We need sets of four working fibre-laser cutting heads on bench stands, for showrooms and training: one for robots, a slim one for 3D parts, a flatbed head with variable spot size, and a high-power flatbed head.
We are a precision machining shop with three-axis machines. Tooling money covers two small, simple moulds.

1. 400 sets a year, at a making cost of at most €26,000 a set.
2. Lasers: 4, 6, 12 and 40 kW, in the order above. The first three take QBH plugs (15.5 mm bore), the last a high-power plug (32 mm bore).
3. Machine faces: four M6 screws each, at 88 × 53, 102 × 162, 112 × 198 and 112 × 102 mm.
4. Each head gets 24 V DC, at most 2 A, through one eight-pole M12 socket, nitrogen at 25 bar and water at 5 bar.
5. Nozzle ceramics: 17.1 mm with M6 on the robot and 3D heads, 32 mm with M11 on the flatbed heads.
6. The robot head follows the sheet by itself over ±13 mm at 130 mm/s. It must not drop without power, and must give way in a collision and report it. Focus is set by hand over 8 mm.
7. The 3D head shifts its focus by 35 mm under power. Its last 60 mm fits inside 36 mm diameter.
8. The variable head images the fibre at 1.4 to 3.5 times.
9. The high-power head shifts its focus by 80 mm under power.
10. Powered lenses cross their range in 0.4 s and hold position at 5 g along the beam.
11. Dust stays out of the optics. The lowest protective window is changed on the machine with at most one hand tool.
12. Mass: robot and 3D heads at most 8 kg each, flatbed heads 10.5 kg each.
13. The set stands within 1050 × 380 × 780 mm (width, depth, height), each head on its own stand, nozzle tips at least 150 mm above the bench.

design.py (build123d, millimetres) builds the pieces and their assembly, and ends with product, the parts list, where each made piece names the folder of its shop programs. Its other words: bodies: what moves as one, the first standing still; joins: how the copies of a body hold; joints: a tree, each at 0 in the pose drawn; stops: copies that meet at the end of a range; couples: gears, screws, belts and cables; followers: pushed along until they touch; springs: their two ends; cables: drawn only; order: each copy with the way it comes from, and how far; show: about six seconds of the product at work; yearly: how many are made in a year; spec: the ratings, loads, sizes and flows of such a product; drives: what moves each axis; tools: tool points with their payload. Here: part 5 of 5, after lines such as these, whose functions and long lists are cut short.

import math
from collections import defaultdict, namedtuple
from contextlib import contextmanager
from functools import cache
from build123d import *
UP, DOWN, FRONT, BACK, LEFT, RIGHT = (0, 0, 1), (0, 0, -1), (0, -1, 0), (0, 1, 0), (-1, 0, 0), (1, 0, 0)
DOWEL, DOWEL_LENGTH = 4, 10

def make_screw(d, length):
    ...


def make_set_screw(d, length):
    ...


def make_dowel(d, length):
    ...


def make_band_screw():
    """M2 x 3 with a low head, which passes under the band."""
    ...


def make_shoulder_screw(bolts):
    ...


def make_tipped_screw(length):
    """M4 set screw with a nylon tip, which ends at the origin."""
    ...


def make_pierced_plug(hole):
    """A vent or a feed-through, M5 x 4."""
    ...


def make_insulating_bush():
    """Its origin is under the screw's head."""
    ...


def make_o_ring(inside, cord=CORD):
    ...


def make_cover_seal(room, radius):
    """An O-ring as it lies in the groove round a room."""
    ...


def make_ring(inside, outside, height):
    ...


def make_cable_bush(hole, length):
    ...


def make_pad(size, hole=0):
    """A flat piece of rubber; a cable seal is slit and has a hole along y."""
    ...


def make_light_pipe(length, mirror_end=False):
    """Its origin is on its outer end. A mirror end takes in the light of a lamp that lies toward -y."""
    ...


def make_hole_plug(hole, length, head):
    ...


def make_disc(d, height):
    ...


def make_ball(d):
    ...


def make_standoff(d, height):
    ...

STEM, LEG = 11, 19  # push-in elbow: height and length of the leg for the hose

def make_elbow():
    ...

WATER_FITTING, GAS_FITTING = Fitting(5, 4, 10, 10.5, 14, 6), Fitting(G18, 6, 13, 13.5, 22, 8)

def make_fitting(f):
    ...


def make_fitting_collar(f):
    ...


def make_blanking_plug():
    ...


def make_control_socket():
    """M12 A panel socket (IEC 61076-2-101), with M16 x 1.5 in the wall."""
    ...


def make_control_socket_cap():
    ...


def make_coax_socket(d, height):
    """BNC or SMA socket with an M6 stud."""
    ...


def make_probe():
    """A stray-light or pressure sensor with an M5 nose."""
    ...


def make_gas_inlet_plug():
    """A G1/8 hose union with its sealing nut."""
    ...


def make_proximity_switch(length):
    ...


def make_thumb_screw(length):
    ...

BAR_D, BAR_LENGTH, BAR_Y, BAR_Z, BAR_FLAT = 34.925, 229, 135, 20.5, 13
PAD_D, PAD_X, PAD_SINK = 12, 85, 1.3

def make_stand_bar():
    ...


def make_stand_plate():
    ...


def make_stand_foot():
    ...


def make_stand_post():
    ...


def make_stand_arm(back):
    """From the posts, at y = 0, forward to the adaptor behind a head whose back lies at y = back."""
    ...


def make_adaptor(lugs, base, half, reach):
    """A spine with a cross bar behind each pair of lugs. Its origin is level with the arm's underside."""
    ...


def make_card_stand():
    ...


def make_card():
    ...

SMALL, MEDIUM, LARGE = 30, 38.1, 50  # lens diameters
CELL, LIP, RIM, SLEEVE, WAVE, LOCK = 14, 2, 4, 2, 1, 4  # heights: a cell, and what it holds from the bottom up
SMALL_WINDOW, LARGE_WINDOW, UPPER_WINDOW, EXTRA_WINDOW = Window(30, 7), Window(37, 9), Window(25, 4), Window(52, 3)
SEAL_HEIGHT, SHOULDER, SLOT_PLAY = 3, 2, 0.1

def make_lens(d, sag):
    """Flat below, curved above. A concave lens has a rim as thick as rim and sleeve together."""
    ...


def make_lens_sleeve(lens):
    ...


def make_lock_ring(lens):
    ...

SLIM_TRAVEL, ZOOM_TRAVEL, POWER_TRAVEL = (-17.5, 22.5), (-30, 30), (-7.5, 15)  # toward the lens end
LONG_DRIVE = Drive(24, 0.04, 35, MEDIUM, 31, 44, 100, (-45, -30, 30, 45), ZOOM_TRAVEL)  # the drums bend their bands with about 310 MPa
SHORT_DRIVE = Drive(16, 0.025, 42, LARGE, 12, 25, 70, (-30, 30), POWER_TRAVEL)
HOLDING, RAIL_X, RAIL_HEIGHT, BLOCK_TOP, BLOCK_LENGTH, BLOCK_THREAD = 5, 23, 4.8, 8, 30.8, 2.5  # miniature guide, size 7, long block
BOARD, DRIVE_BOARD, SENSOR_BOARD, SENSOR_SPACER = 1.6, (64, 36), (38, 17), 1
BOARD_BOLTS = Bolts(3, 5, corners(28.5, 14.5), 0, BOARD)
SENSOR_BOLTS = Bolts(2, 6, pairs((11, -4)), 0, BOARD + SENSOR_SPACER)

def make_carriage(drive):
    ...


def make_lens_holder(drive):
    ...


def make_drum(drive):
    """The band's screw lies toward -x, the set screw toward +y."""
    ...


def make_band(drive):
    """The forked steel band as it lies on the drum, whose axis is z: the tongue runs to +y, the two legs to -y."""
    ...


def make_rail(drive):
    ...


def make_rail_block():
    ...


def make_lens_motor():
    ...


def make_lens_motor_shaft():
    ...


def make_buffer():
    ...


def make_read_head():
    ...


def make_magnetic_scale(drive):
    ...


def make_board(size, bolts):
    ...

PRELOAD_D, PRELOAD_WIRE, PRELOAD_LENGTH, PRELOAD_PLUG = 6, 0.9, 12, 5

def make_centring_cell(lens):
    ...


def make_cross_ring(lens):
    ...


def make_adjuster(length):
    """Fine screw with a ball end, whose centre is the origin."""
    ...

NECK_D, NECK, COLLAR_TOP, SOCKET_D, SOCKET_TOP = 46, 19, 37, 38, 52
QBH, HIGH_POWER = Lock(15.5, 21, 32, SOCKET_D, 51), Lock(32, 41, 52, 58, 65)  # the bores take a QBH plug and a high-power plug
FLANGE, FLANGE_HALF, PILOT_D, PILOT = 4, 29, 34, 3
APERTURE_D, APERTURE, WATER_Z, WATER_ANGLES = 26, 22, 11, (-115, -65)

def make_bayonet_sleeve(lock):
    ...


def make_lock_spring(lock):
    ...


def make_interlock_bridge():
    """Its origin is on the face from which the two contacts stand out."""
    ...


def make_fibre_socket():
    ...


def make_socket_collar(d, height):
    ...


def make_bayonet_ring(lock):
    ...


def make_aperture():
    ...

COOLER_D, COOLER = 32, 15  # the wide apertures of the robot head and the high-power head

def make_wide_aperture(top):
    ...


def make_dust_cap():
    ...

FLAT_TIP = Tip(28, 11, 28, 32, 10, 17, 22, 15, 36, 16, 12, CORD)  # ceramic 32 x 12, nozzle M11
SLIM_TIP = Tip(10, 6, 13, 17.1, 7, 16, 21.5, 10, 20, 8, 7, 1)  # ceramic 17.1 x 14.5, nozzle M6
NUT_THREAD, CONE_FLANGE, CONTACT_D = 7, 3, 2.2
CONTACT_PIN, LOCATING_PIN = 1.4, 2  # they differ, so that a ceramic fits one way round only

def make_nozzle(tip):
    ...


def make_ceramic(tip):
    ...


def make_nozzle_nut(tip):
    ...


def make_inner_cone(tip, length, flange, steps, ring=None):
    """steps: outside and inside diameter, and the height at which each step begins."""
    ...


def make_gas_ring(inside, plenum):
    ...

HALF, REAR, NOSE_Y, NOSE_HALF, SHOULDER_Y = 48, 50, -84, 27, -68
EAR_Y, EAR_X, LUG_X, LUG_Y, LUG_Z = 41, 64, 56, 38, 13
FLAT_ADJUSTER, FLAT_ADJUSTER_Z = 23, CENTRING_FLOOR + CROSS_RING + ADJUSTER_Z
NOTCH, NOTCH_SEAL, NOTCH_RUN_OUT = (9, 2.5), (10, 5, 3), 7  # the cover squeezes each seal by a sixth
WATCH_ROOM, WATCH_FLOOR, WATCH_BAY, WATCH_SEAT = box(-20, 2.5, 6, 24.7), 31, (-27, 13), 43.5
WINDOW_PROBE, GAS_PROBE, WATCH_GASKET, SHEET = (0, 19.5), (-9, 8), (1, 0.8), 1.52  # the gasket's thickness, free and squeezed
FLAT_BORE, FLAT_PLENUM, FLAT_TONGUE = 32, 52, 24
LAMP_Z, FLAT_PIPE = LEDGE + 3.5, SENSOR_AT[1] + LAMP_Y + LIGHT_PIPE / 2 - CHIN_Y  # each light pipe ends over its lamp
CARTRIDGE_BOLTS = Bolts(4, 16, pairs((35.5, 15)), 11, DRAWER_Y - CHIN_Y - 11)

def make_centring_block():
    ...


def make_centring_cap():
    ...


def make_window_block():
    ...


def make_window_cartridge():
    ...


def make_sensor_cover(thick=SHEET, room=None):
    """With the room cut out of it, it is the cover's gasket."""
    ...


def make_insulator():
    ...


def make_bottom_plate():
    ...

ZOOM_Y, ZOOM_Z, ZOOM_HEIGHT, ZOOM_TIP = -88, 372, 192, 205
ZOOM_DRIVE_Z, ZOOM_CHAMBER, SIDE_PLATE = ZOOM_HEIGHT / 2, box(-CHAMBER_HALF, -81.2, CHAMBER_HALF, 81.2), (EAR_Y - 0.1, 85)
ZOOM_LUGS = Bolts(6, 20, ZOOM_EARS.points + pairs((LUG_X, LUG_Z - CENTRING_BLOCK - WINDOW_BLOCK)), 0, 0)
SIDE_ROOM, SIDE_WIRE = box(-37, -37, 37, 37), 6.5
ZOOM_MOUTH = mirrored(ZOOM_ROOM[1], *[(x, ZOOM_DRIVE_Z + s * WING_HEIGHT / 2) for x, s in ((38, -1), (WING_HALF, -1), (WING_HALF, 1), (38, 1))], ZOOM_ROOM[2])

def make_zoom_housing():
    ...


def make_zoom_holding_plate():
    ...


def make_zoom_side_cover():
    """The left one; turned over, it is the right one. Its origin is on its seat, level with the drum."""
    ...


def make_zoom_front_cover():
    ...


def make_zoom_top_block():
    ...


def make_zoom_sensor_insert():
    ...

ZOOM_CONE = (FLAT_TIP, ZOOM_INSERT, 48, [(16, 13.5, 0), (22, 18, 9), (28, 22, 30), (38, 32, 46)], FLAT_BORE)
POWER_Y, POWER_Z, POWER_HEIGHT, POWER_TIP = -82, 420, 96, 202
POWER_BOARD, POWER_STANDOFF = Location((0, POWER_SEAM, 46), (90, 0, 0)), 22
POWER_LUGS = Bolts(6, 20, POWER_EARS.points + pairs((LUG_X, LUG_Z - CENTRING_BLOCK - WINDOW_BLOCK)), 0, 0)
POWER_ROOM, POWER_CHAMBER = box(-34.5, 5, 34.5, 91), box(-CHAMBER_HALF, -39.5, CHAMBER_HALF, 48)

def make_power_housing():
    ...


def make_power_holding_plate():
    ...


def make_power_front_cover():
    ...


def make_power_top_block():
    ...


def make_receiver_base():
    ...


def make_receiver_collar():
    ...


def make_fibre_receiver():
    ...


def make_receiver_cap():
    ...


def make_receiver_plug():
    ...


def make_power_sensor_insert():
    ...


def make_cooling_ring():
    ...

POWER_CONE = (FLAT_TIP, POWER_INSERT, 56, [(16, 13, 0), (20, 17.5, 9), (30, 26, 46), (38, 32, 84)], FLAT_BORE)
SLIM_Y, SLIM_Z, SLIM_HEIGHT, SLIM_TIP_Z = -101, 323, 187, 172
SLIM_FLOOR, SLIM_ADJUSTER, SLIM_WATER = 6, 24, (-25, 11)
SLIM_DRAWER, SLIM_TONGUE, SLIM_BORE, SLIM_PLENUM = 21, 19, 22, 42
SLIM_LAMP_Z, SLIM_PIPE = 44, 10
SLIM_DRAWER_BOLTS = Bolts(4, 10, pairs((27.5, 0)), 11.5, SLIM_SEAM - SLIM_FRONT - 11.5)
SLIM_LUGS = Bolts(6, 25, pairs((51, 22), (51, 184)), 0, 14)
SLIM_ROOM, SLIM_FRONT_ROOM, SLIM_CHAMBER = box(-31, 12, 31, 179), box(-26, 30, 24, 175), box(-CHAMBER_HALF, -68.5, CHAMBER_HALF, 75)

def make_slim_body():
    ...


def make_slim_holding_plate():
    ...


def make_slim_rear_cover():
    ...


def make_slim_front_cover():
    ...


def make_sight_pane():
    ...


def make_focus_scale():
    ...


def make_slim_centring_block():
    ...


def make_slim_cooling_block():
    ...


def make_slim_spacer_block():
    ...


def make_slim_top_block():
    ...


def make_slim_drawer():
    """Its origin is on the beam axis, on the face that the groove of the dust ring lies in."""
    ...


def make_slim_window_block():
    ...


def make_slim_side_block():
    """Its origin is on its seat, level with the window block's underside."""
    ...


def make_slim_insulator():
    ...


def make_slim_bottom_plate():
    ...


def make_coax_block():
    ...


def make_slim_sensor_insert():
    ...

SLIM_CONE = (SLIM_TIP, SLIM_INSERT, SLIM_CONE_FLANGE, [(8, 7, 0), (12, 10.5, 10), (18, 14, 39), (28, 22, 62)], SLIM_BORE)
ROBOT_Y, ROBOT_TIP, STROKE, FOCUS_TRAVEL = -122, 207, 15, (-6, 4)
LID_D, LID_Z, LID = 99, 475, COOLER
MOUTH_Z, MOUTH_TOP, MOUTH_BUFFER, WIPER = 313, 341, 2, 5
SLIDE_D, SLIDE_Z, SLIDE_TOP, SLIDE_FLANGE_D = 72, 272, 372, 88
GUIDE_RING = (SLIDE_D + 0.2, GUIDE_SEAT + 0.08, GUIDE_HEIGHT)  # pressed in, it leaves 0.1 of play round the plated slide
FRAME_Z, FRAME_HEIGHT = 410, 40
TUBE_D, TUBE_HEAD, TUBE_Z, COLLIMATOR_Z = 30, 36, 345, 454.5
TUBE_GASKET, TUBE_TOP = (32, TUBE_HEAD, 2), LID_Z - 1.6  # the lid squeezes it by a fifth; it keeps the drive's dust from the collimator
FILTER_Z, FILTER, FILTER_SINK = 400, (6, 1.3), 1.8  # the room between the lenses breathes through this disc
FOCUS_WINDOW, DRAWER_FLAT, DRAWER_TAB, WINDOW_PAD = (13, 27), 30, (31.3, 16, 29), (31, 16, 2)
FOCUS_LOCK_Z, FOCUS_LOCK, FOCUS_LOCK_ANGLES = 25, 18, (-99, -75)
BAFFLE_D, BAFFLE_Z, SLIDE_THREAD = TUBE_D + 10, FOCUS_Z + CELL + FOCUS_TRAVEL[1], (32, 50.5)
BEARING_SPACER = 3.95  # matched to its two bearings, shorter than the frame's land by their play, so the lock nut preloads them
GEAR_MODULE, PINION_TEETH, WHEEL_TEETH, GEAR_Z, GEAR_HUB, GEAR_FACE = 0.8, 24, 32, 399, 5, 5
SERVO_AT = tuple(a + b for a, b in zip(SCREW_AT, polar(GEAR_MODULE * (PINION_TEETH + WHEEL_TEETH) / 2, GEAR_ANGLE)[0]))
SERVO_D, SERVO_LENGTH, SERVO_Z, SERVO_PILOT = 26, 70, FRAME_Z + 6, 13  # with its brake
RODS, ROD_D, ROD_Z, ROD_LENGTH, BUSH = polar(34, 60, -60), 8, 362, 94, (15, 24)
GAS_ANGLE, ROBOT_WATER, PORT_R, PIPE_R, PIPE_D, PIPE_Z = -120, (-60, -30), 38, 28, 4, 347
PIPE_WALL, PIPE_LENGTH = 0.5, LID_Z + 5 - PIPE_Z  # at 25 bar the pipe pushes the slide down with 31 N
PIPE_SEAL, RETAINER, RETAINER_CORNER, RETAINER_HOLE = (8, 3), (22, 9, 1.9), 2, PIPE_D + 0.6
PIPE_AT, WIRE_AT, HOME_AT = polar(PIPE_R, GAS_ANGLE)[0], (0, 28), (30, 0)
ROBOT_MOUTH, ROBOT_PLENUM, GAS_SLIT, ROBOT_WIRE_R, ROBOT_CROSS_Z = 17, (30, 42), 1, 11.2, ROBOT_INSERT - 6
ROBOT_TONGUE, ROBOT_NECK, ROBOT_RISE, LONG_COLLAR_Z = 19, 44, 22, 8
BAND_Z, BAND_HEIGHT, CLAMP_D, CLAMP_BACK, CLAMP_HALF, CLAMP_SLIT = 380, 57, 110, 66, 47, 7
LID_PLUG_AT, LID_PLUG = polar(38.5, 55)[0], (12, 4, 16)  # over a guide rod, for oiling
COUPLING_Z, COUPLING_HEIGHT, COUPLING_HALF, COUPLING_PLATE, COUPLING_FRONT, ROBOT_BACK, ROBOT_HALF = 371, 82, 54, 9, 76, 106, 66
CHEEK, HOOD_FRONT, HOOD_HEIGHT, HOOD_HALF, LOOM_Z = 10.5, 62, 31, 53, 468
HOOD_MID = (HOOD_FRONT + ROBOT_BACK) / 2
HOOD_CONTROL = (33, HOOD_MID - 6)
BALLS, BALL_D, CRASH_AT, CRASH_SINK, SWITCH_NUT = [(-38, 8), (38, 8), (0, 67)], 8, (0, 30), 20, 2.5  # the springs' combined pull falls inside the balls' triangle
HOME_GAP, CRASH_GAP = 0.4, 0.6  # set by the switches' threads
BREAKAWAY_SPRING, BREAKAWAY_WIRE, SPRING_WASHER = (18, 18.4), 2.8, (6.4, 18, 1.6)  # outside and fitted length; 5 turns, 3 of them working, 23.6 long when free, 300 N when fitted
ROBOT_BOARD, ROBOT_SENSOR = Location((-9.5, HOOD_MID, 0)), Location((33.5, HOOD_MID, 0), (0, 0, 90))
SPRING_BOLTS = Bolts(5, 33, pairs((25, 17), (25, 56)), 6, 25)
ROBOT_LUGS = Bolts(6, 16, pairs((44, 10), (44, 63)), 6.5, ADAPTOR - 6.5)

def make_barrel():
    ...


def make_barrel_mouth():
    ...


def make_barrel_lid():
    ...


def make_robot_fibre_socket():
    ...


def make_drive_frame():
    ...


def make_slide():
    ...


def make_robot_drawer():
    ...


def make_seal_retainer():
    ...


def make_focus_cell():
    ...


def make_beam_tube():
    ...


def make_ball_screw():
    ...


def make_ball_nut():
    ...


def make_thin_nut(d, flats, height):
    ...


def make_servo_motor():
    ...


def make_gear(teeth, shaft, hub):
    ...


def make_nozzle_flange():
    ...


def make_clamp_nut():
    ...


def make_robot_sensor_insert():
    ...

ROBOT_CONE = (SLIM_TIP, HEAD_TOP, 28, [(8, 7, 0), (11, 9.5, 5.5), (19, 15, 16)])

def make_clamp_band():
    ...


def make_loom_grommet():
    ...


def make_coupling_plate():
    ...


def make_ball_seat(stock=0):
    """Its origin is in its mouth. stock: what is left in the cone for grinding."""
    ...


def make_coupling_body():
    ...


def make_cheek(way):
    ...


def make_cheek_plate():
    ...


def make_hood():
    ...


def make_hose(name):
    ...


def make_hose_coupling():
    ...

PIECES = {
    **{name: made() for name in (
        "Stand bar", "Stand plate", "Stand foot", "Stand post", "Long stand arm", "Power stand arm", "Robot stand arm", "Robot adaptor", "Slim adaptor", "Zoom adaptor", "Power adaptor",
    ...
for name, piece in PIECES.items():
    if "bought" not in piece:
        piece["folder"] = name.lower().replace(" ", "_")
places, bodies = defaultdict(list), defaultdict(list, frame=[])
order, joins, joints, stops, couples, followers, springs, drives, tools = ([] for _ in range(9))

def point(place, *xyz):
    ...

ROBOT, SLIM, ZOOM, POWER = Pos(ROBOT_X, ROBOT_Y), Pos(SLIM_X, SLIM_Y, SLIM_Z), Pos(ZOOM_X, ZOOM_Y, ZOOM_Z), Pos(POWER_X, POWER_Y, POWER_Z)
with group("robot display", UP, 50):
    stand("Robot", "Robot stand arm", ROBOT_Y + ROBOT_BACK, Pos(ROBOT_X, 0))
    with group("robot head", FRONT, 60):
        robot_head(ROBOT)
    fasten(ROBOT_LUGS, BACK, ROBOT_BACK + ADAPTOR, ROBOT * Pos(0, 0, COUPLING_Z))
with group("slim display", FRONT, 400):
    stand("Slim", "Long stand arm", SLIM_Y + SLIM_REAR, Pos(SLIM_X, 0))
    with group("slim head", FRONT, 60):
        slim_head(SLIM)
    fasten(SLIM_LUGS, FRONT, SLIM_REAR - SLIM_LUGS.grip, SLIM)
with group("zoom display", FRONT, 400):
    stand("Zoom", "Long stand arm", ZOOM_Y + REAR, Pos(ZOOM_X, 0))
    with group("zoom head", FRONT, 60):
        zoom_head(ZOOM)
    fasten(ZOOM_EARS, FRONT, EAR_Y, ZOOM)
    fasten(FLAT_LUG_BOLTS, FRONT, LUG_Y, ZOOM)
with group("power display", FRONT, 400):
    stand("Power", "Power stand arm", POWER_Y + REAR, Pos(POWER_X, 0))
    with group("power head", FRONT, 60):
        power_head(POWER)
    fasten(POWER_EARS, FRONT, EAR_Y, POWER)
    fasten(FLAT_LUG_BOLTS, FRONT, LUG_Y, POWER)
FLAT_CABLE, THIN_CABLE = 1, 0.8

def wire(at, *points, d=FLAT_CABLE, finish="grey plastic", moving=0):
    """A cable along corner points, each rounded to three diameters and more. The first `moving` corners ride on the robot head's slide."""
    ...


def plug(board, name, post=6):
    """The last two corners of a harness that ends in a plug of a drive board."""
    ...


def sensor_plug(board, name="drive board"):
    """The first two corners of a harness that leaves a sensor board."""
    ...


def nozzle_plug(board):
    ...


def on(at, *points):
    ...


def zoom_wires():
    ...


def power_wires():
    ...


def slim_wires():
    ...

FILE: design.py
def robot_wires():
    deck = COUPLING_Z + COUPLING_HEIGHT
    board, sensor = Pos(0, 0, deck) * ROBOT_BOARD, Pos(0, 0, deck) * ROBOT_SENSOR
    z, inside, pin, (wx, wy) = plug(board, "supply")[0][2], HOOD_FRONT + 3, SLIM_TIP.pin, WIRE_AT
    servo, crash, gap = SERVO_AT[0] + SERVO_D / 2, COUPLING_Z + CRASH_AT[1], 23.7
    wires = [wire(ROBOT, (*HOOD_CONTROL, deck + HOOD_HEIGHT - 8), (*HOOD_CONTROL, z), *plug(board, "supply")),
             wire(ROBOT, *sensor_plug(sensor), (gap + 2, 92, sensor_plug(sensor)[1][2]), (17, 94, z), *plug(board, "sensor board"), d=THIN_CABLE),
             wire(ROBOT, (*HOME_AT, SLIDE_TOP + STROKE + HOME_GAP + 32), (*HOME_AT, z), (19, 15, z), (1.5, 25, z), *plug(board, "input 1")),
             wire(ROBOT, (0, CLAMP_BACK + COUPLING_PLATE + CRASH_GAP + 16, crash), (0, 100, crash), (0, 100, deck + 3.5), (gap, 88, deck + 3.5), (gap, 88, z), *plug(board, "input 2")),
             wire(ROBOT, *on(Pos(0, 0, ROBOT_TIP + SLIM_TIP.face), (0, pin, 2), (0, pin, 13.3), (0, ROBOT_WIRE_R, 17), (0, ROBOT_WIRE_R, ROBOT_CROSS_Z - 0.5), (wx, wy, ROBOT_CROSS_Z - 0.5)),
                  (wx, wy, SLIDE_TOP + 4), (wx + 4, wy + 15, SLIDE_TOP + 8), (wx + 4, wy - 9, FRAME_Z - 9), (wx, wy + 1, FRAME_Z - 3), (wx, wy, FRAME_Z + 10), (wx, wy, LOOM_Z - 1), (wx, inside + 12, LOOM_Z),
                  (17, HOOD_MID, LOOM_Z - 1), *nozzle_plug(sensor), d=THIN_CABLE, finish="white plastic", moving=9)]
    for name, dz, x in (("motor", 0, -1.5), ("encoder", -2, -1)):
        wires.append(wire(ROBOT, (servo, SERVO_AT[1], z + dz), (x, SERVO_AT[1], z + dz), (x, inside - 4, z + dz), (x, inside + 5, z), *plug(board, name)))
    return wires


# Supply: each head takes 24 V, 2 A from the machine through its M12 socket (2 A a pole), with the RS-485 bus, the enable line and the ready line.
#   24 V: the socket, the 2 A fuse of each drive or servo board, and through the enable switch its motor driver.
#   5 V, 0.15 A: the step-down converter of each of these boards, for its controller, the encoder, the probes, the proximity switches and the sensor board.
# Lens motors (1 A a phase, 3.5 ohm): the microstepping driver of their own drive board (TMC2226, 0.96 A at most), plug "motor". The zoom head's second board hangs on the first one's plug "link".
# Stand-off servo (1.1 A): one bridge of the servo board (DRV8871, limited to 1.8 A), plug "motor"; its encoder on plug "encoder".
# Its brake (24 V, 0.1 A to release): the second bridge, poles 3 and 4 of plug "motor". Without current it holds the slide with 250 N.
# Read heads (A, B and the index of the tape's reference mark): plug "encoder".
# The lens chambers' stray-light and pressure sensors, home switch, crash switch and the zoom head's SMA socket: plugs "input 1" and "input 2".
# The slim head's stray-light sensor goes to the machine through its SMA socket. The zoom head's second board leaves its plug "sensor board" free, the robot and slim heads the plug "window".
# The process window's probe and the cutting gas's pressure sensor of a flatbed head: the sensor board's plug "window". A missing cartridge shows as lost pressure.
# Nozzle electrode: micro coax, whose screen is driven as a guard, to the sensor board; on the slim head to the BNC socket. Sensor board: plug "sensor board".
# Fibre interlock: the laser's own loop runs in the fibre's cable, and the socket's interlock bridge closes it.
# Stop: the machine's stop button drops the enable line, which switches off the drivers' 24 V and lets the brake close.
# Ready: a head drives this line high only while its controller runs and, on the robot head, the crash switch sees the coupling plate.
#   A drive board takes the line in at pole 6 of plug "link", so the zoom head's two boards lie in series; a head's last board has a bridge to 24 V there.
cables = [
    *robot_wires(),
    *slim_wires(),
    *zoom_wires(),
    *power_wires(),
]

def copies(piece, shape):
    return [place * shape for place in places[piece]]


if __name__ == "__main__":
    assembly = Compound(children=[
        *copies("Stand bar", make_stand_bar()),  # Stand bar
        *copies("Stand plate", make_stand_plate()),  # Stand plate
        *copies("Stand foot", make_stand_foot()),  # Stand foot
        *copies("Stand post", make_stand_post()),  # Stand post
        *copies("Long stand arm", make_stand_arm(ZOOM_Y + REAR)),  # Long stand arm
        *copies("Power stand arm", make_stand_arm(POWER_Y + REAR)),  # Power stand arm
        *copies("Robot stand arm", make_stand_arm(ROBOT_Y + ROBOT_BACK)),  # Robot stand arm
        *copies("Robot adaptor", make_adaptor(ROBOT_LUGS, COUPLING_Z, ROBOT_HALF, 0)),  # Robot adaptor
        *copies("Slim adaptor", make_adaptor(SLIM_LUGS, SLIM_Z, 36, 62)),  # Slim adaptor
        *copies("Zoom adaptor", make_adaptor(ZOOM_LUGS, ZOOM_Z, 36, EAR_X + 1)),  # Zoom adaptor
        *copies("Power adaptor", make_adaptor(POWER_LUGS, POWER_Z, 36, EAR_X + 1)),  # Power adaptor
        *copies("Long carriage", make_carriage(LONG_DRIVE)),  # Long carriage
        *copies("Short carriage", make_carriage(SHORT_DRIVE)),  # Short carriage
        *copies("Large drum", make_drum(LONG_DRIVE)),  # Large drum
        *copies("Small drum", make_drum(SHORT_DRIVE)),  # Small drum
        *copies("Centring block", make_centring_block()),  # Centring block

        *copies("Window block", make_window_block()),  # Window block
        *copies("Window cartridge", make_window_cartridge()),  # Window cartridge
        *copies("Bottom plate", make_bottom_plate()),  # Bottom plate
        *copies("Zoom housing", make_zoom_housing()),  # Zoom housing
        *copies("Zoom holding plate", make_zoom_holding_plate()),  # Zoom holding plate
        *copies("Zoom side cover", make_zoom_side_cover()),  # Zoom side cover
        *copies("Zoom front cover", make_zoom_front_cover()),  # Zoom front cover
        *copies("Power housing", make_power_housing()),  # Power housing
        *copies("Power holding plate", make_power_holding_plate()),  # Power holding plate
        *copies("Power front cover", make_power_front_cover()),  # Power front cover
        *copies("Slim body", make_slim_body()),  # Slim body
        *copies("Slim holding plate", make_slim_holding_plate()),  # Slim holding plate
        *copies("Slim rear cover", make_slim_rear_cover()),  # Slim rear cover
        *copies("Slim front cover", make_slim_front_cover()),  # Slim front cover
        *copies("Slim centring block", make_slim_centring_block()),  # Slim centring block
        *copies("Slim cooling block", make_slim_cooling_block()),  # Slim cooling block
        *copies("Slim spacer block", make_slim_spacer_block()),  # Slim spacer block
        *copies("Slim top block", make_slim_top_block()),  # Slim top block
        *copies("Slim window block", make_slim_window_block()),  # Slim window block
        *copies("Slim side block", make_slim_side_block()),  # Slim side block
        *copies("Slim bottom plate", make_slim_bottom_plate()),  # Slim bottom plate
        *copies("Coax block", make_coax_block()),  # Coax block
        *copies("Barrel lid", make_barrel_lid()),  # Barrel lid
        *copies("Drive frame", make_drive_frame()),  # Drive frame
        *copies("Robot drawer", make_robot_drawer()),  # Robot drawer
        *copies("Hood", make_hood()),  # Hood
        *copies("Coupling body", make_coupling_body()),  # Coupling body
        *copies("Receiver base", make_receiver_base()),  # Receiver base
        *copies("Zoom inner cone", make_inner_cone(*ZOOM_CONE)),  # Zoom inner cone
        *copies("Power inner cone", make_inner_cone(*POWER_CONE)),  # Power inner cone
        *copies("Slim inner cone", make_inner_cone(*SLIM_CONE)),  # Slim inner cone
        *copies("Robot inner cone", make_inner_cone(*ROBOT_CONE)),  # Robot inner cone
        *copies("Zoom top block", make_zoom_top_block()),  # Zoom top block
        *copies("Power top block", make_power_top_block()),  # Power top block
        *copies("Socket collar", make_socket_collar(NECK_D, COLLAR_TOP - NECK)),  # Socket collar
        *copies("Long socket collar", make_socket_collar(ROBOT_NECK, ROBOT_RISE + COLLAR_TOP - LONG_COLLAR_Z)),  # Long socket collar
        *copies("Slim drawer", make_slim_drawer()),  # Slim drawer
        *copies("Clamp band", make_clamp_band()),  # Clamp band
        *copies("Left cheek", make_cheek(LEFT)),  # Left cheek
        *copies("Right cheek", make_cheek(RIGHT)),  # Right cheek
        *copies("Cooling ring", make_cooling_ring()),  # Cooling ring
        *copies("Aperture", make_aperture()),  # Aperture
        *copies("Robot aperture", make_wide_aperture(LID + ROBOT_RISE + APERTURE - PILOT)),  # Robot aperture
        *copies("Power aperture", make_wide_aperture(COOLER + 3)),  # Power aperture
        *copies("Gas ring", make_gas_ring(FLAT_BORE, FLAT_PLENUM)),  # Gas ring
        *copies("Slim gas ring", make_gas_ring(24, SLIM_PLENUM)),  # Slim gas ring
        *copies("Large cross ring", make_cross_ring(LARGE)),  # Large cross ring
        *copies("Small cross ring", make_cross_ring(SMALL)),  # Small cross ring
        *copies("Screw wheel", make_gear(WHEEL_TEETH, 6, 14)),  # Screw wheel
        *copies("Insulator", make_insulator()),  # Insulator
        *copies("Slim insulator", make_slim_insulator()),  # Slim insulator
        *copies("Small lens sleeve", make_lens_sleeve(SMALL)),  # Small lens sleeve
        *copies("Medium lens sleeve", make_lens_sleeve(MEDIUM)),  # Medium lens sleeve
        *copies("Large lens sleeve", make_lens_sleeve(LARGE)),  # Large lens sleeve
        *copies("Pinion", make_gear(PINION_TEETH, 3, 11)),  # Pinion
        *copies("Coupling plate", make_coupling_plate()),  # Coupling plate
        *copies("Small lock ring", make_lock_ring(SMALL)),  # Small lock ring
        *copies("Medium lock ring", make_lock_ring(MEDIUM)),  # Medium lock ring
        *copies("Large lock ring", make_lock_ring(LARGE)),  # Large lock ring
        *copies("Long band", make_band(LONG_DRIVE)),  # Long band
        *copies("Short band", make_band(SHORT_DRIVE)),  # Short band
        *copies("Centring spring", make_ring(PRELOAD_D - 2 * PRELOAD_WIRE, PRELOAD_D, PRELOAD_LENGTH)),  # Centring spring
        *copies("Breakaway spring", make_ring(BREAKAWAY_SPRING[0] - 2 * BREAKAWAY_WIRE, *BREAKAWAY_SPRING)),  # Breakaway spring
        *copies("Medium lens holder", make_lens_holder(LONG_DRIVE)),  # Medium lens holder
        *copies("Large lens holder", make_lens_holder(SHORT_DRIVE)),  # Large lens holder
        *copies("Small centring cell", make_centring_cell(SMALL)),  # Small centring cell
        *copies("Large centring cell", make_centring_cell(LARGE)),  # Large centring cell
        *copies("Centring cap", make_centring_cap()),  # Centring cap
        *copies("Fibre socket", make_fibre_socket()),  # Fibre socket
        *copies("Robot fibre socket", make_robot_fibre_socket()),  # Robot fibre socket
        *copies("Bayonet ring", make_bayonet_ring(QBH)),  # Bayonet ring
        *copies("Receiver ring", make_bayonet_ring(HIGH_POWER)),  # Receiver ring
        *copies("Bayonet sleeve", make_bayonet_sleeve(QBH)),  # Bayonet sleeve
        *copies("Receiver sleeve", make_bayonet_sleeve(HIGH_POWER)),  # Receiver sleeve
        *copies("Bayonet spring", make_lock_spring(QBH)),  # Bayonet spring
        *copies("Receiver spring", make_lock_spring(HIGH_POWER)),  # Receiver spring
        *copies("Interlock bridge", make_interlock_bridge()),  # Interlock bridge
        *copies("Dust cap", make_dust_cap()),  # Dust cap
        *copies("Receiver cap", make_receiver_cap()),  # Receiver cap
        *copies("Receiver collar", make_receiver_collar()),  # Receiver collar
        *copies("Fibre receiver", make_fibre_receiver()),  # Fibre receiver
        *copies("Flat nozzle", make_nozzle(FLAT_TIP)),  # Flat nozzle
        *copies("Slim nozzle", make_nozzle(SLIM_TIP)),  # Slim nozzle
        *copies("Flat nozzle nut", make_nozzle_nut(FLAT_TIP)),  # Flat nozzle nut
        *copies("Slim nozzle nut", make_nozzle_nut(SLIM_TIP)),  # Slim nozzle nut
        *copies("Zoom sensor insert", make_zoom_sensor_insert()),  # Zoom sensor insert
        *copies("Power sensor insert", make_power_sensor_insert()),  # Power sensor insert
        *copies("Slim sensor insert", make_slim_sensor_insert()),  # Slim sensor insert
        *copies("Robot sensor insert", make_robot_sensor_insert()),  # Robot sensor insert
        *copies("Nozzle flange", make_nozzle_flange()),  # Nozzle flange
        *copies("Clamp nut", make_clamp_nut()),  # Clamp nut
        *copies("Barrel", make_barrel()),  # Barrel
        *copies("Barrel mouth", make_barrel_mouth()),  # Barrel mouth
        *copies("Slide", make_slide()),  # Slide
        *copies("Focus cell", make_focus_cell()),  # Focus cell
        *copies("Beam tube", make_beam_tube()),  # Beam tube
        *copies("Baffle tube", make_ring(TUBE_D + 2, BAFFLE_D - 0.05, SLIDE_TOP - 5 - BAFFLE_Z)),  # Baffle tube
        *copies("Gas pipe", make_ring(PIPE_D - 2 * PIPE_WALL, PIPE_D, PIPE_LENGTH)),  # Gas pipe
        *copies("Seal retainer", make_seal_retainer()),  # Seal retainer
        *copies("Sensor cover", make_sensor_cover()),  # Sensor cover
        *copies("Cheek plate", make_cheek_plate()),  # Cheek plate
        *copies("Focus scale", make_focus_scale()),  # Focus scale
        *copies("Sight pane", make_sight_pane()),  # Sight pane
        *copies("Stop sleeve", make_ring(ROD_D - 0.08, 12, FRAME_Z - SLIDE_TOP - STROKE)),  # Stop sleeve
        *copies("Guide ring", make_ring(*GUIDE_RING)),  # Guide ring
        *copies("Drive board", make_board(DRIVE_BOARD, BOARD_BOLTS)),  # Drive board
        *copies("Servo board", make_board(DRIVE_BOARD, BOARD_BOLTS)),  # Servo board
        *copies("Sensor board", make_board(SENSOR_BOARD, SENSOR_BOLTS)),  # Sensor board
        *copies("Ball seat", make_ball_seat()),  # Ball seat
        *copies("Collimator 30", make_lens(SMALL, 2)),  # Collimator 30
        *copies("Focusing lens 30", make_lens(SMALL, 2)),  # Focusing lens 30
        *copies("Focusing lens 38", make_lens(MEDIUM, 1.7)),  # Focusing lens 38
        *copies("Positive zoom lens", make_lens(MEDIUM, 5.3)),  # Positive zoom lens
        *copies("Negative zoom lens", make_lens(MEDIUM, -4)),  # Negative zoom lens
        *copies("Short collimator 30", make_lens(SMALL, 2.8)),  # Short collimator 30
        *copies("Collimator 50", make_lens(LARGE, 6.5)),  # Collimator 50
        *copies("Zoom focusing lens", make_lens(LARGE, 5.3)),  # Zoom focusing lens
        *copies("Power focusing lens", make_lens(LARGE, 2.9)),  # Power focusing lens
        *copies("Small window", make_disc(*SMALL_WINDOW)),  # Small window
        *copies("Large window", make_disc(*LARGE_WINDOW)),  # Large window
        *copies("Upper window", make_disc(*UPPER_WINDOW)),  # Upper window
        *copies("Extra window", make_disc(*EXTRA_WINDOW)),  # Extra window
        *copies("Small wave spring", make_ring(SMALL - 3, SMALL, WAVE)),  # Small wave spring
        *copies("Medium wave spring", make_ring(MEDIUM - 3, MEDIUM, WAVE)),  # Medium wave spring
        *copies("Large wave spring", make_ring(LARGE - 3, LARGE, WAVE)),  # Large wave spring
        *copies("Small window seal", make_ring(SMALL_WINDOW.d - 3.5, SMALL_WINDOW.d + 0.2, SEAL_HEIGHT)),  # Small window seal
        *copies("Large window seal", make_ring(LARGE_WINDOW.d - 3.5, LARGE_WINDOW.d + 0.2, SEAL_HEIGHT)),  # Large window seal
        *copies("Side cover seal", make_cover_seal(SIDE_ROOM, 7)),  # Side cover seal
        *copies("Power cover seal", make_cover_seal(POWER_ROOM, 7)),  # Power cover seal
        *copies("Slim cover seal", make_cover_seal(SLIM_ROOM, 7)),  # Slim cover seal
        *copies("Slim front seal", make_cover_seal(SLIM_FRONT_ROOM, 3.6)),  # Slim front seal
        *copies("Zoom front seal", make_cover_seal(ZOOM_MOUTH, 7)),  # Zoom front seal
        *copies("Zoom chamber seal", make_cover_seal(ZOOM_CHAMBER, 6.6)),  # Zoom chamber seal
        *copies("Power chamber seal", make_cover_seal(POWER_CHAMBER, 3.6)),  # Power chamber seal
        *copies("Slim chamber seal", make_cover_seal(SLIM_CHAMBER, 3.6)),  # Slim chamber seal
        *copies("Notch seal", make_pad(NOTCH_SEAL, 1)),  # Notch seal
        *copies("Sensor gasket", make_sensor_cover(WATCH_GASKET[0], WATCH_ROOM)),  # Sensor gasket
        *copies("Tube gasket", make_ring(*TUBE_GASKET)),  # Tube gasket
        *copies("Window pad", make_pad(WINDOW_PAD)),  # Window pad
        *copies("Filter disc", make_disc(*FILTER)),  # Filter disc
        *copies("Angled light pipe", make_light_pipe(FLAT_PIPE, mirror_end=True)),  # Angled light pipe
        *copies("Straight light pipe", make_light_pipe(SLIM_PIPE)),  # Straight light pipe
        *copies("Lens motor", make_lens_motor()),  # Lens motor
        *copies("Lens motor shaft", make_lens_motor_shaft()),  # Lens motor shaft
        *copies("Long rail", make_rail(LONG_DRIVE)),  # Long rail
        *copies("Long rail block", make_rail_block()),  # Long rail block
        *copies("Short rail", make_rail(SHORT_DRIVE)),  # Short rail
        *copies("Short rail block", make_rail_block()),  # Short rail block
        *copies("Buffer", make_buffer()),  # Buffer
        *copies("Read head", make_read_head()),  # Read head
        *copies("Long magnetic scale", make_magnetic_scale(LONG_DRIVE)),  # Long magnetic scale
        *copies("Short magnetic scale", make_magnetic_scale(SHORT_DRIVE)),  # Short magnetic scale
        *copies("Board standoff", make_standoff(3, 6)),  # Board standoff
        *copies("Tall board standoff", make_standoff(3, POWER_STANDOFF)),  # Tall board standoff
        *copies("Lid pillar", make_standoff(4, LID_Z - FRAME_Z - FRAME_HEIGHT)),  # Lid pillar
        *copies("Board spacer", make_ring(2.2, 4, SENSOR_SPACER)),  # Board spacer
        *copies("Flat adjuster", make_adjuster(FLAT_ADJUSTER)),  # Flat adjuster
        *copies("Slim adjuster", make_adjuster(SLIM_ADJUSTER)),  # Slim adjuster
        *copies("Flat ceramic", make_ceramic(FLAT_TIP)),  # Flat ceramic
        *copies("Slim ceramic", make_ceramic(SLIM_TIP)),  # Slim ceramic
        *copies("Elbow", make_elbow()),  # Elbow
        *copies("Water fitting", make_fitting(WATER_FITTING)),  # Water fitting
        *copies("Water fitting collar", make_fitting_collar(WATER_FITTING)),  # Water fitting collar
        *copies("Gas fitting", make_fitting(GAS_FITTING)),  # Gas fitting
        *copies("Gas fitting collar", make_fitting_collar(GAS_FITTING)),  # Gas fitting collar
        *copies("Blanking plug", make_blanking_plug()),  # Blanking plug
        *copies("Control socket", make_control_socket()),  # Control socket
        *copies("Control socket cap", make_control_socket_cap()),  # Control socket cap
        *copies("BNC socket", make_coax_socket(9.6, 15)),  # BNC socket
        *copies("SMA socket", make_coax_socket(6.4, 10)),  # SMA socket
        *copies("Stray-light sensor", make_probe()),  # Stray-light sensor
        *copies("Pressure sensor", make_probe()),  # Pressure sensor
        *copies("Gas pressure sensor", make_probe()),  # Gas pressure sensor
        *copies("Home switch", make_proximity_switch(32)),  # Home switch
        *copies("Crash switch", make_proximity_switch(16)),  # Crash switch
        *copies("Gas inlet plug", make_gas_inlet_plug()),  # Gas inlet plug
        *copies("Long thumb screw", make_thumb_screw(CARTRIDGE_BOLTS.length)),  # Long thumb screw
        *copies("Short thumb screw", make_thumb_screw(SLIM_DRAWER_BOLTS.length)),  # Short thumb screw
        *copies("Ceramic dowel", make_dowel(DOWEL, DOWEL_LENGTH)),  # Ceramic dowel
        *copies("Receiver plug", make_receiver_plug()),  # Receiver plug
        *copies("Servo motor", make_servo_motor()),  # Servo motor
        *copies("Servo shaft", make_disc(3, SERVO_Z - GEAR_Z + 30)),  # Servo shaft
        *copies("Ball screw", make_ball_screw()),  # Ball screw
        *copies("Ball nut", make_ball_nut()),  # Ball nut
        *copies("Bearing inner ring", make_ring(6, 8.2, 5)),  # Bearing inner ring
        *copies("Bearing outer ring", make_ring(8.3, 13, 5)),  # Bearing outer ring
        *copies("Lock nut", make_thin_nut(6, 10, 3.2)),  # Lock nut
        *copies("Switch nut", make_thin_nut(5, 8, SWITCH_NUT)),  # Switch nut
        *copies("Ball bush", make_ring(ROD_D + 0.02, *BUSH)),  # Ball bush
        *copies("Guide rod", make_disc(ROD_D, ROD_LENGTH)),  # Guide rod
        *copies("Slide wiper", make_ring(SLIDE_D - 0.2, SLIDE_D + 9, WIPER)),  # Slide wiper
        *copies("Tube wiper", make_ring(TUBE_D - 0.2, TUBE_D + 11.2, 5)),  # Tube wiper
        *copies("Pipe seal", make_ring(PIPE_D - 0.4, PIPE_SEAL[0] + 0.5, PIPE_SEAL[1])),  # Pipe seal
        *copies("Slide buffer", make_ring(SLIDE_D + 4, SLIDE_FLANGE_D, MOUTH_BUFFER)),  # Slide buffer
        *copies("Bearing spacer", make_ring(6.1, 8, BEARING_SPACER)),  # Bearing spacer
        *copies("Wire seal", make_ring(1, 5.6, HOLDING)),  # Wire seal
        *copies("Loom grommet", make_loom_grommet()),  # Loom grommet
        *copies("Hood bush", make_ring(7, 10.3, 2)),  # Hood bush
        *copies("Band screw", make_band_screw()),  # Band screw
        *copies("Shoulder screw", make_shoulder_screw(SPRING_BOLTS)),  # Shoulder screw
        *copies("Focus lock screw", make_tipped_screw(FOCUS_LOCK)),  # Focus lock screw
        *copies("Insulating bush", make_insulating_bush()),  # Insulating bush
        *copies("Contact socket", make_ring(CONTACT_PIN, CONTACT_D - 0.04, 4)),  # Contact socket
        *copies("Feed-through", make_pierced_plug(0.9)),  # Feed-through
        *copies("Vent plug", make_pierced_plug(2)),  # Vent plug
        *copies("Coupling ball", make_ball(BALL_D)),  # Coupling ball
        *copies("Large washer", make_ring(*SPRING_WASHER)),  # Large washer
        *copies("Access plug", make_hole_plug(8, 2.2, 9.5)),  # Access plug
        *copies("Lid plug", make_hole_plug(*LID_PLUG)),  # Lid plug
        *copies("Gas hose", make_hose("Gas hose")),  # Gas hose
        *copies("Feed hose", make_hose("Feed hose")),  # Feed hose
        *copies("Return hose", make_hose("Return hose")),  # Return hose
        *copies("Water coupling", make_hose_coupling()),  # Water coupling
        *copies("Gas coupling", make_hose_coupling()),  # Gas coupling
        *copies("Stand pad", make_disc(PAD_D, BAR_Z - BAR_D / 2 + PAD_SINK)),  # Stand pad
        *copies("Card stand", make_card_stand()),  # Card stand
        *copies("Card", make_card()),  # Card
        *copies("Screw M5x35", make_screw(5, 35)),  # Screw M5x35
        *copies("Screw M8x20", make_screw(8, 20)),  # Screw M8x20
        *copies("Screw M6x30", make_screw(6, 30)),  # Screw M6x30
        *copies("Screw M6x35", make_screw(6, 35)),  # Screw M6x35
        *copies("Screw M6x16", make_screw(6, 16)),  # Screw M6x16
        *copies("Screw M3x8", make_screw(3, 8)),  # Screw M3x8
        *copies("Cable bush 6x4", make_cable_bush(6, 4)),  # Cable bush 6x4
        *copies("Screw M3x10", make_screw(3, 10)),  # Screw M3x10
        *copies("Set screw M3x4", make_set_screw(3, 4)),  # Set screw M3x4
        *copies("Cable bush 9x4", make_cable_bush(9, 4)),  # Cable bush 9x4
        *copies("Screw M2x8", make_screw(2, 8)),  # Screw M2x8
        *copies("Set screw M5x4", make_set_screw(5, 4)),  # Set screw M5x4
        *copies("Screw M4x16", make_screw(4, 16)),  # Screw M4x16
        *copies("O-ring 8x1", make_o_ring(8, 1)),  # O-ring 8x1
        *copies("O-ring 7x1.5", make_o_ring(7, 1.5)),  # O-ring 7x1.5
        *copies("Screw M3x16", make_screw(3, 16)),  # Screw M3x16
        *copies("O-ring 27.5x1.5", make_o_ring(27.5, 1.5)),  # O-ring 27.5x1.5
        *copies("O-ring 29.5x1.5", make_o_ring(29.5, 1.5)),  # O-ring 29.5x1.5
        *copies("Set screw M4x3", make_set_screw(4, 3)),  # Set screw M4x3
        *copies("Screw M5x12", make_screw(5, 12)),  # Screw M5x12
        *copies("Screw M3x5", make_screw(3, 5)),  # Screw M3x5
        *copies("Screw M3x35", make_screw(3, 35)),  # Screw M3x35
        *copies("Screw M2x6", make_screw(2, 6)),  # Screw M2x6
        *copies("Screw M2x3", make_screw(2, 3)),  # Screw M2x3
        *copies("Screw M2x4", make_screw(2, 4)),  # Screw M2x4
        *copies("Set screw M3x3", make_set_screw(3, 3)),  # Set screw M3x3
        *copies("Set screw M3x10", make_set_screw(3, 10)),  # Set screw M3x10
        *copies("Set screw M4x6", make_set_screw(4, 6)),  # Set screw M4x6
        *copies("Screw M4x6", make_screw(4, 6)),  # Screw M4x6
        *copies("Dowel 2.5x6", make_dowel(2.5, 6)),  # Dowel 2.5x6
        *copies("O-ring 42x1.5", make_o_ring(42, 1.5)),  # O-ring 42x1.5
        *copies("Cable bush 6x5", make_cable_bush(6, 5)),  # Cable bush 6x5
        *copies("Dowel 4x10", make_dowel(4, 10)),  # Dowel 4x10
        *copies("Dowel 3x8", make_dowel(3, 8)),  # Dowel 3x8
        *copies("O-ring 55x1.5", make_o_ring(55, 1.5)),  # O-ring 55x1.5
        *copies("Set screw M8x5", make_set_screw(8, 5)),  # Set screw M8x5
        *copies("O-ring 32x1.5", make_o_ring(32, 1.5)),  # O-ring 32x1.5
        *copies("O-ring 34x1.5", make_o_ring(34, 1.5)),  # O-ring 34x1.5
        *copies("Screw M5x110", make_screw(5, 110)),  # Screw M5x110
        *copies("O-ring 21.5x1.5", make_o_ring(21.5, 1.5)),  # O-ring 21.5x1.5
        *copies("O-ring 23.5x1.5", make_o_ring(23.5, 1.5)),  # O-ring 23.5x1.5
        *copies("Screw M4x10", make_screw(4, 10)),  # Screw M4x10
        *copies("O-ring 43x1.5", make_o_ring(43, 1.5)),  # O-ring 43x1.5
        *copies("Screw M4x25", make_screw(4, 25)),  # Screw M4x25
        *copies("Cable bush 2.5x3", make_cable_bush(2.5, 3)),  # Cable bush 2.5x3
        *copies("O-ring 22x1.5", make_o_ring(22, 1.5)),  # O-ring 22x1.5
        *copies("Screw M4x12", make_screw(4, 12)),  # Screw M4x12
        *copies("Screw M3x12", make_screw(3, 12)),  # Screw M3x12
        *copies("Screw M4x45", make_screw(4, 45)),  # Screw M4x45
        *copies("Screw M4x30", make_screw(4, 30)),  # Screw M4x30
        *copies("Screw M6x25", make_screw(6, 25)),  # Screw M6x25
        *copies("Cable bush 8x11", make_cable_bush(8, 11)),  # Cable bush 8x11
        *copies("Cable bush 5x4", make_cable_bush(5, 4)),  # Cable bush 5x4
        *copies("Set screw M6x4", make_set_screw(6, 4)),  # Set screw M6x4
        *copies("O-ring 51.5x1.5", make_o_ring(51.5, 1.5)),  # O-ring 51.5x1.5
        *copies("O-ring 75x1.5", make_o_ring(75, 1.5)),  # O-ring 75x1.5
        *copies("O-ring 11x1.5", make_o_ring(11, 1.5)),  # O-ring 11x1.5
        *copies("O-ring 53x1.5", make_o_ring(53, 1.5)),  # O-ring 53x1.5
        *copies("O-ring 16x1.5", make_o_ring(16, 1.5)),  # O-ring 16x1.5
        *copies("Screw M4x75", make_screw(4, 75)),  # Screw M4x75
        *copies("Screw M4x20", make_screw(4, 20)),  # Screw M4x20
        *copies("Screw M6x20", make_screw(6, 20)),  # Screw M6x20
        *copies("O-ring 43.5x1.5", make_o_ring(43.5, 1.5)),  # O-ring 43.5x1.5
        *copies("O-ring 45.5x1.5", make_o_ring(45.5, 1.5)),  # O-ring 45.5x1.5
        *copies("Screw M3x25", make_screw(3, 25)),  # Screw M3x25
    ])


def flow(of, bar, bore_d, first, second):
    return {"of": of, "bar": bar, "in": point(first), "out": point(second), "bore": bore_d}


def water(piece, first, *depth):
    """From a fitting to the next one."""
    return flow("water", 5, 2, *(place * Pos(*depth) for place in places[piece][first:first + 2]))


# Cutting gas, from each head's inlet to its nozzle; cooling water, through the apertures, the slim head's block and the cooling ring.
gas_inlets = [places["Water fitting"][0], *places["Gas inlet plug"]]
flows = [*(flow("nitrogen", 25, 1, inlet * Pos(0, 0, 2), nozzle * Pos(0, 0, 1)) for inlet, nozzle in zip(gas_inlets, places["Slim nozzle"] + places["Flat nozzle"])),
         *(water("Water fitting", k, 0, 0, 1) for k in (1, 3, 5)), *(water("Elbow", k, 3, 0, STEM) for k in (0, 2, 4))]

product = {
    "name": "Four fibre-laser cutting heads on show stands",
    "yearly": 400,
    "pieces": {name: piece for name, piece in PIECES.items() if places[name]},
    "bodies": dict(bodies),
    # Screws in drives and on moving parts go in with thread-locking adhesive, and the plugs of gas and water ways with sealant; neither is listed as a join
    "joins": joins,
    "joints": joints,
    "stops": stops,
    "couples": couples,
    "followers": followers,
    "springs": springs,
    "drives": drives,
    "tools": tools,
    "cables": cables,
    "order": order,
    "show": [{"move": {"stand-off": -STROKE, "slim focus": SLIM_TRAVEL[1], "zoom group 1": -29.5, "zoom group 2": -12.5, "power collimator": POWER_TRAVEL[0]}, "seconds": 1.5},
             {"move": {"stand-off": -8, "slim focus": 0, "zoom group 1": 3, "zoom group 2": -17, "power collimator": 0}, "seconds": 1},
             {"move": {"stand-off": -13}, "seconds": 0.5},
             {"move": {"stand-off": STROKE, "slim focus": SLIM_TRAVEL[0], "zoom group 1": 25, "zoom group 2": 20.5, "power collimator": POWER_TRAVEL[1]}, "seconds": 2},
             {"move": {"stand-off": 0, "slim focus": 0, "zoom group 1": 0, "zoom group 2": 0, "power collimator": 0}, "seconds": 1}],
    "spec": {"grams": 6100 + 5600 + 7600 + 7700 + 4 * 5700, "volts": 24, "flows": flows},
}
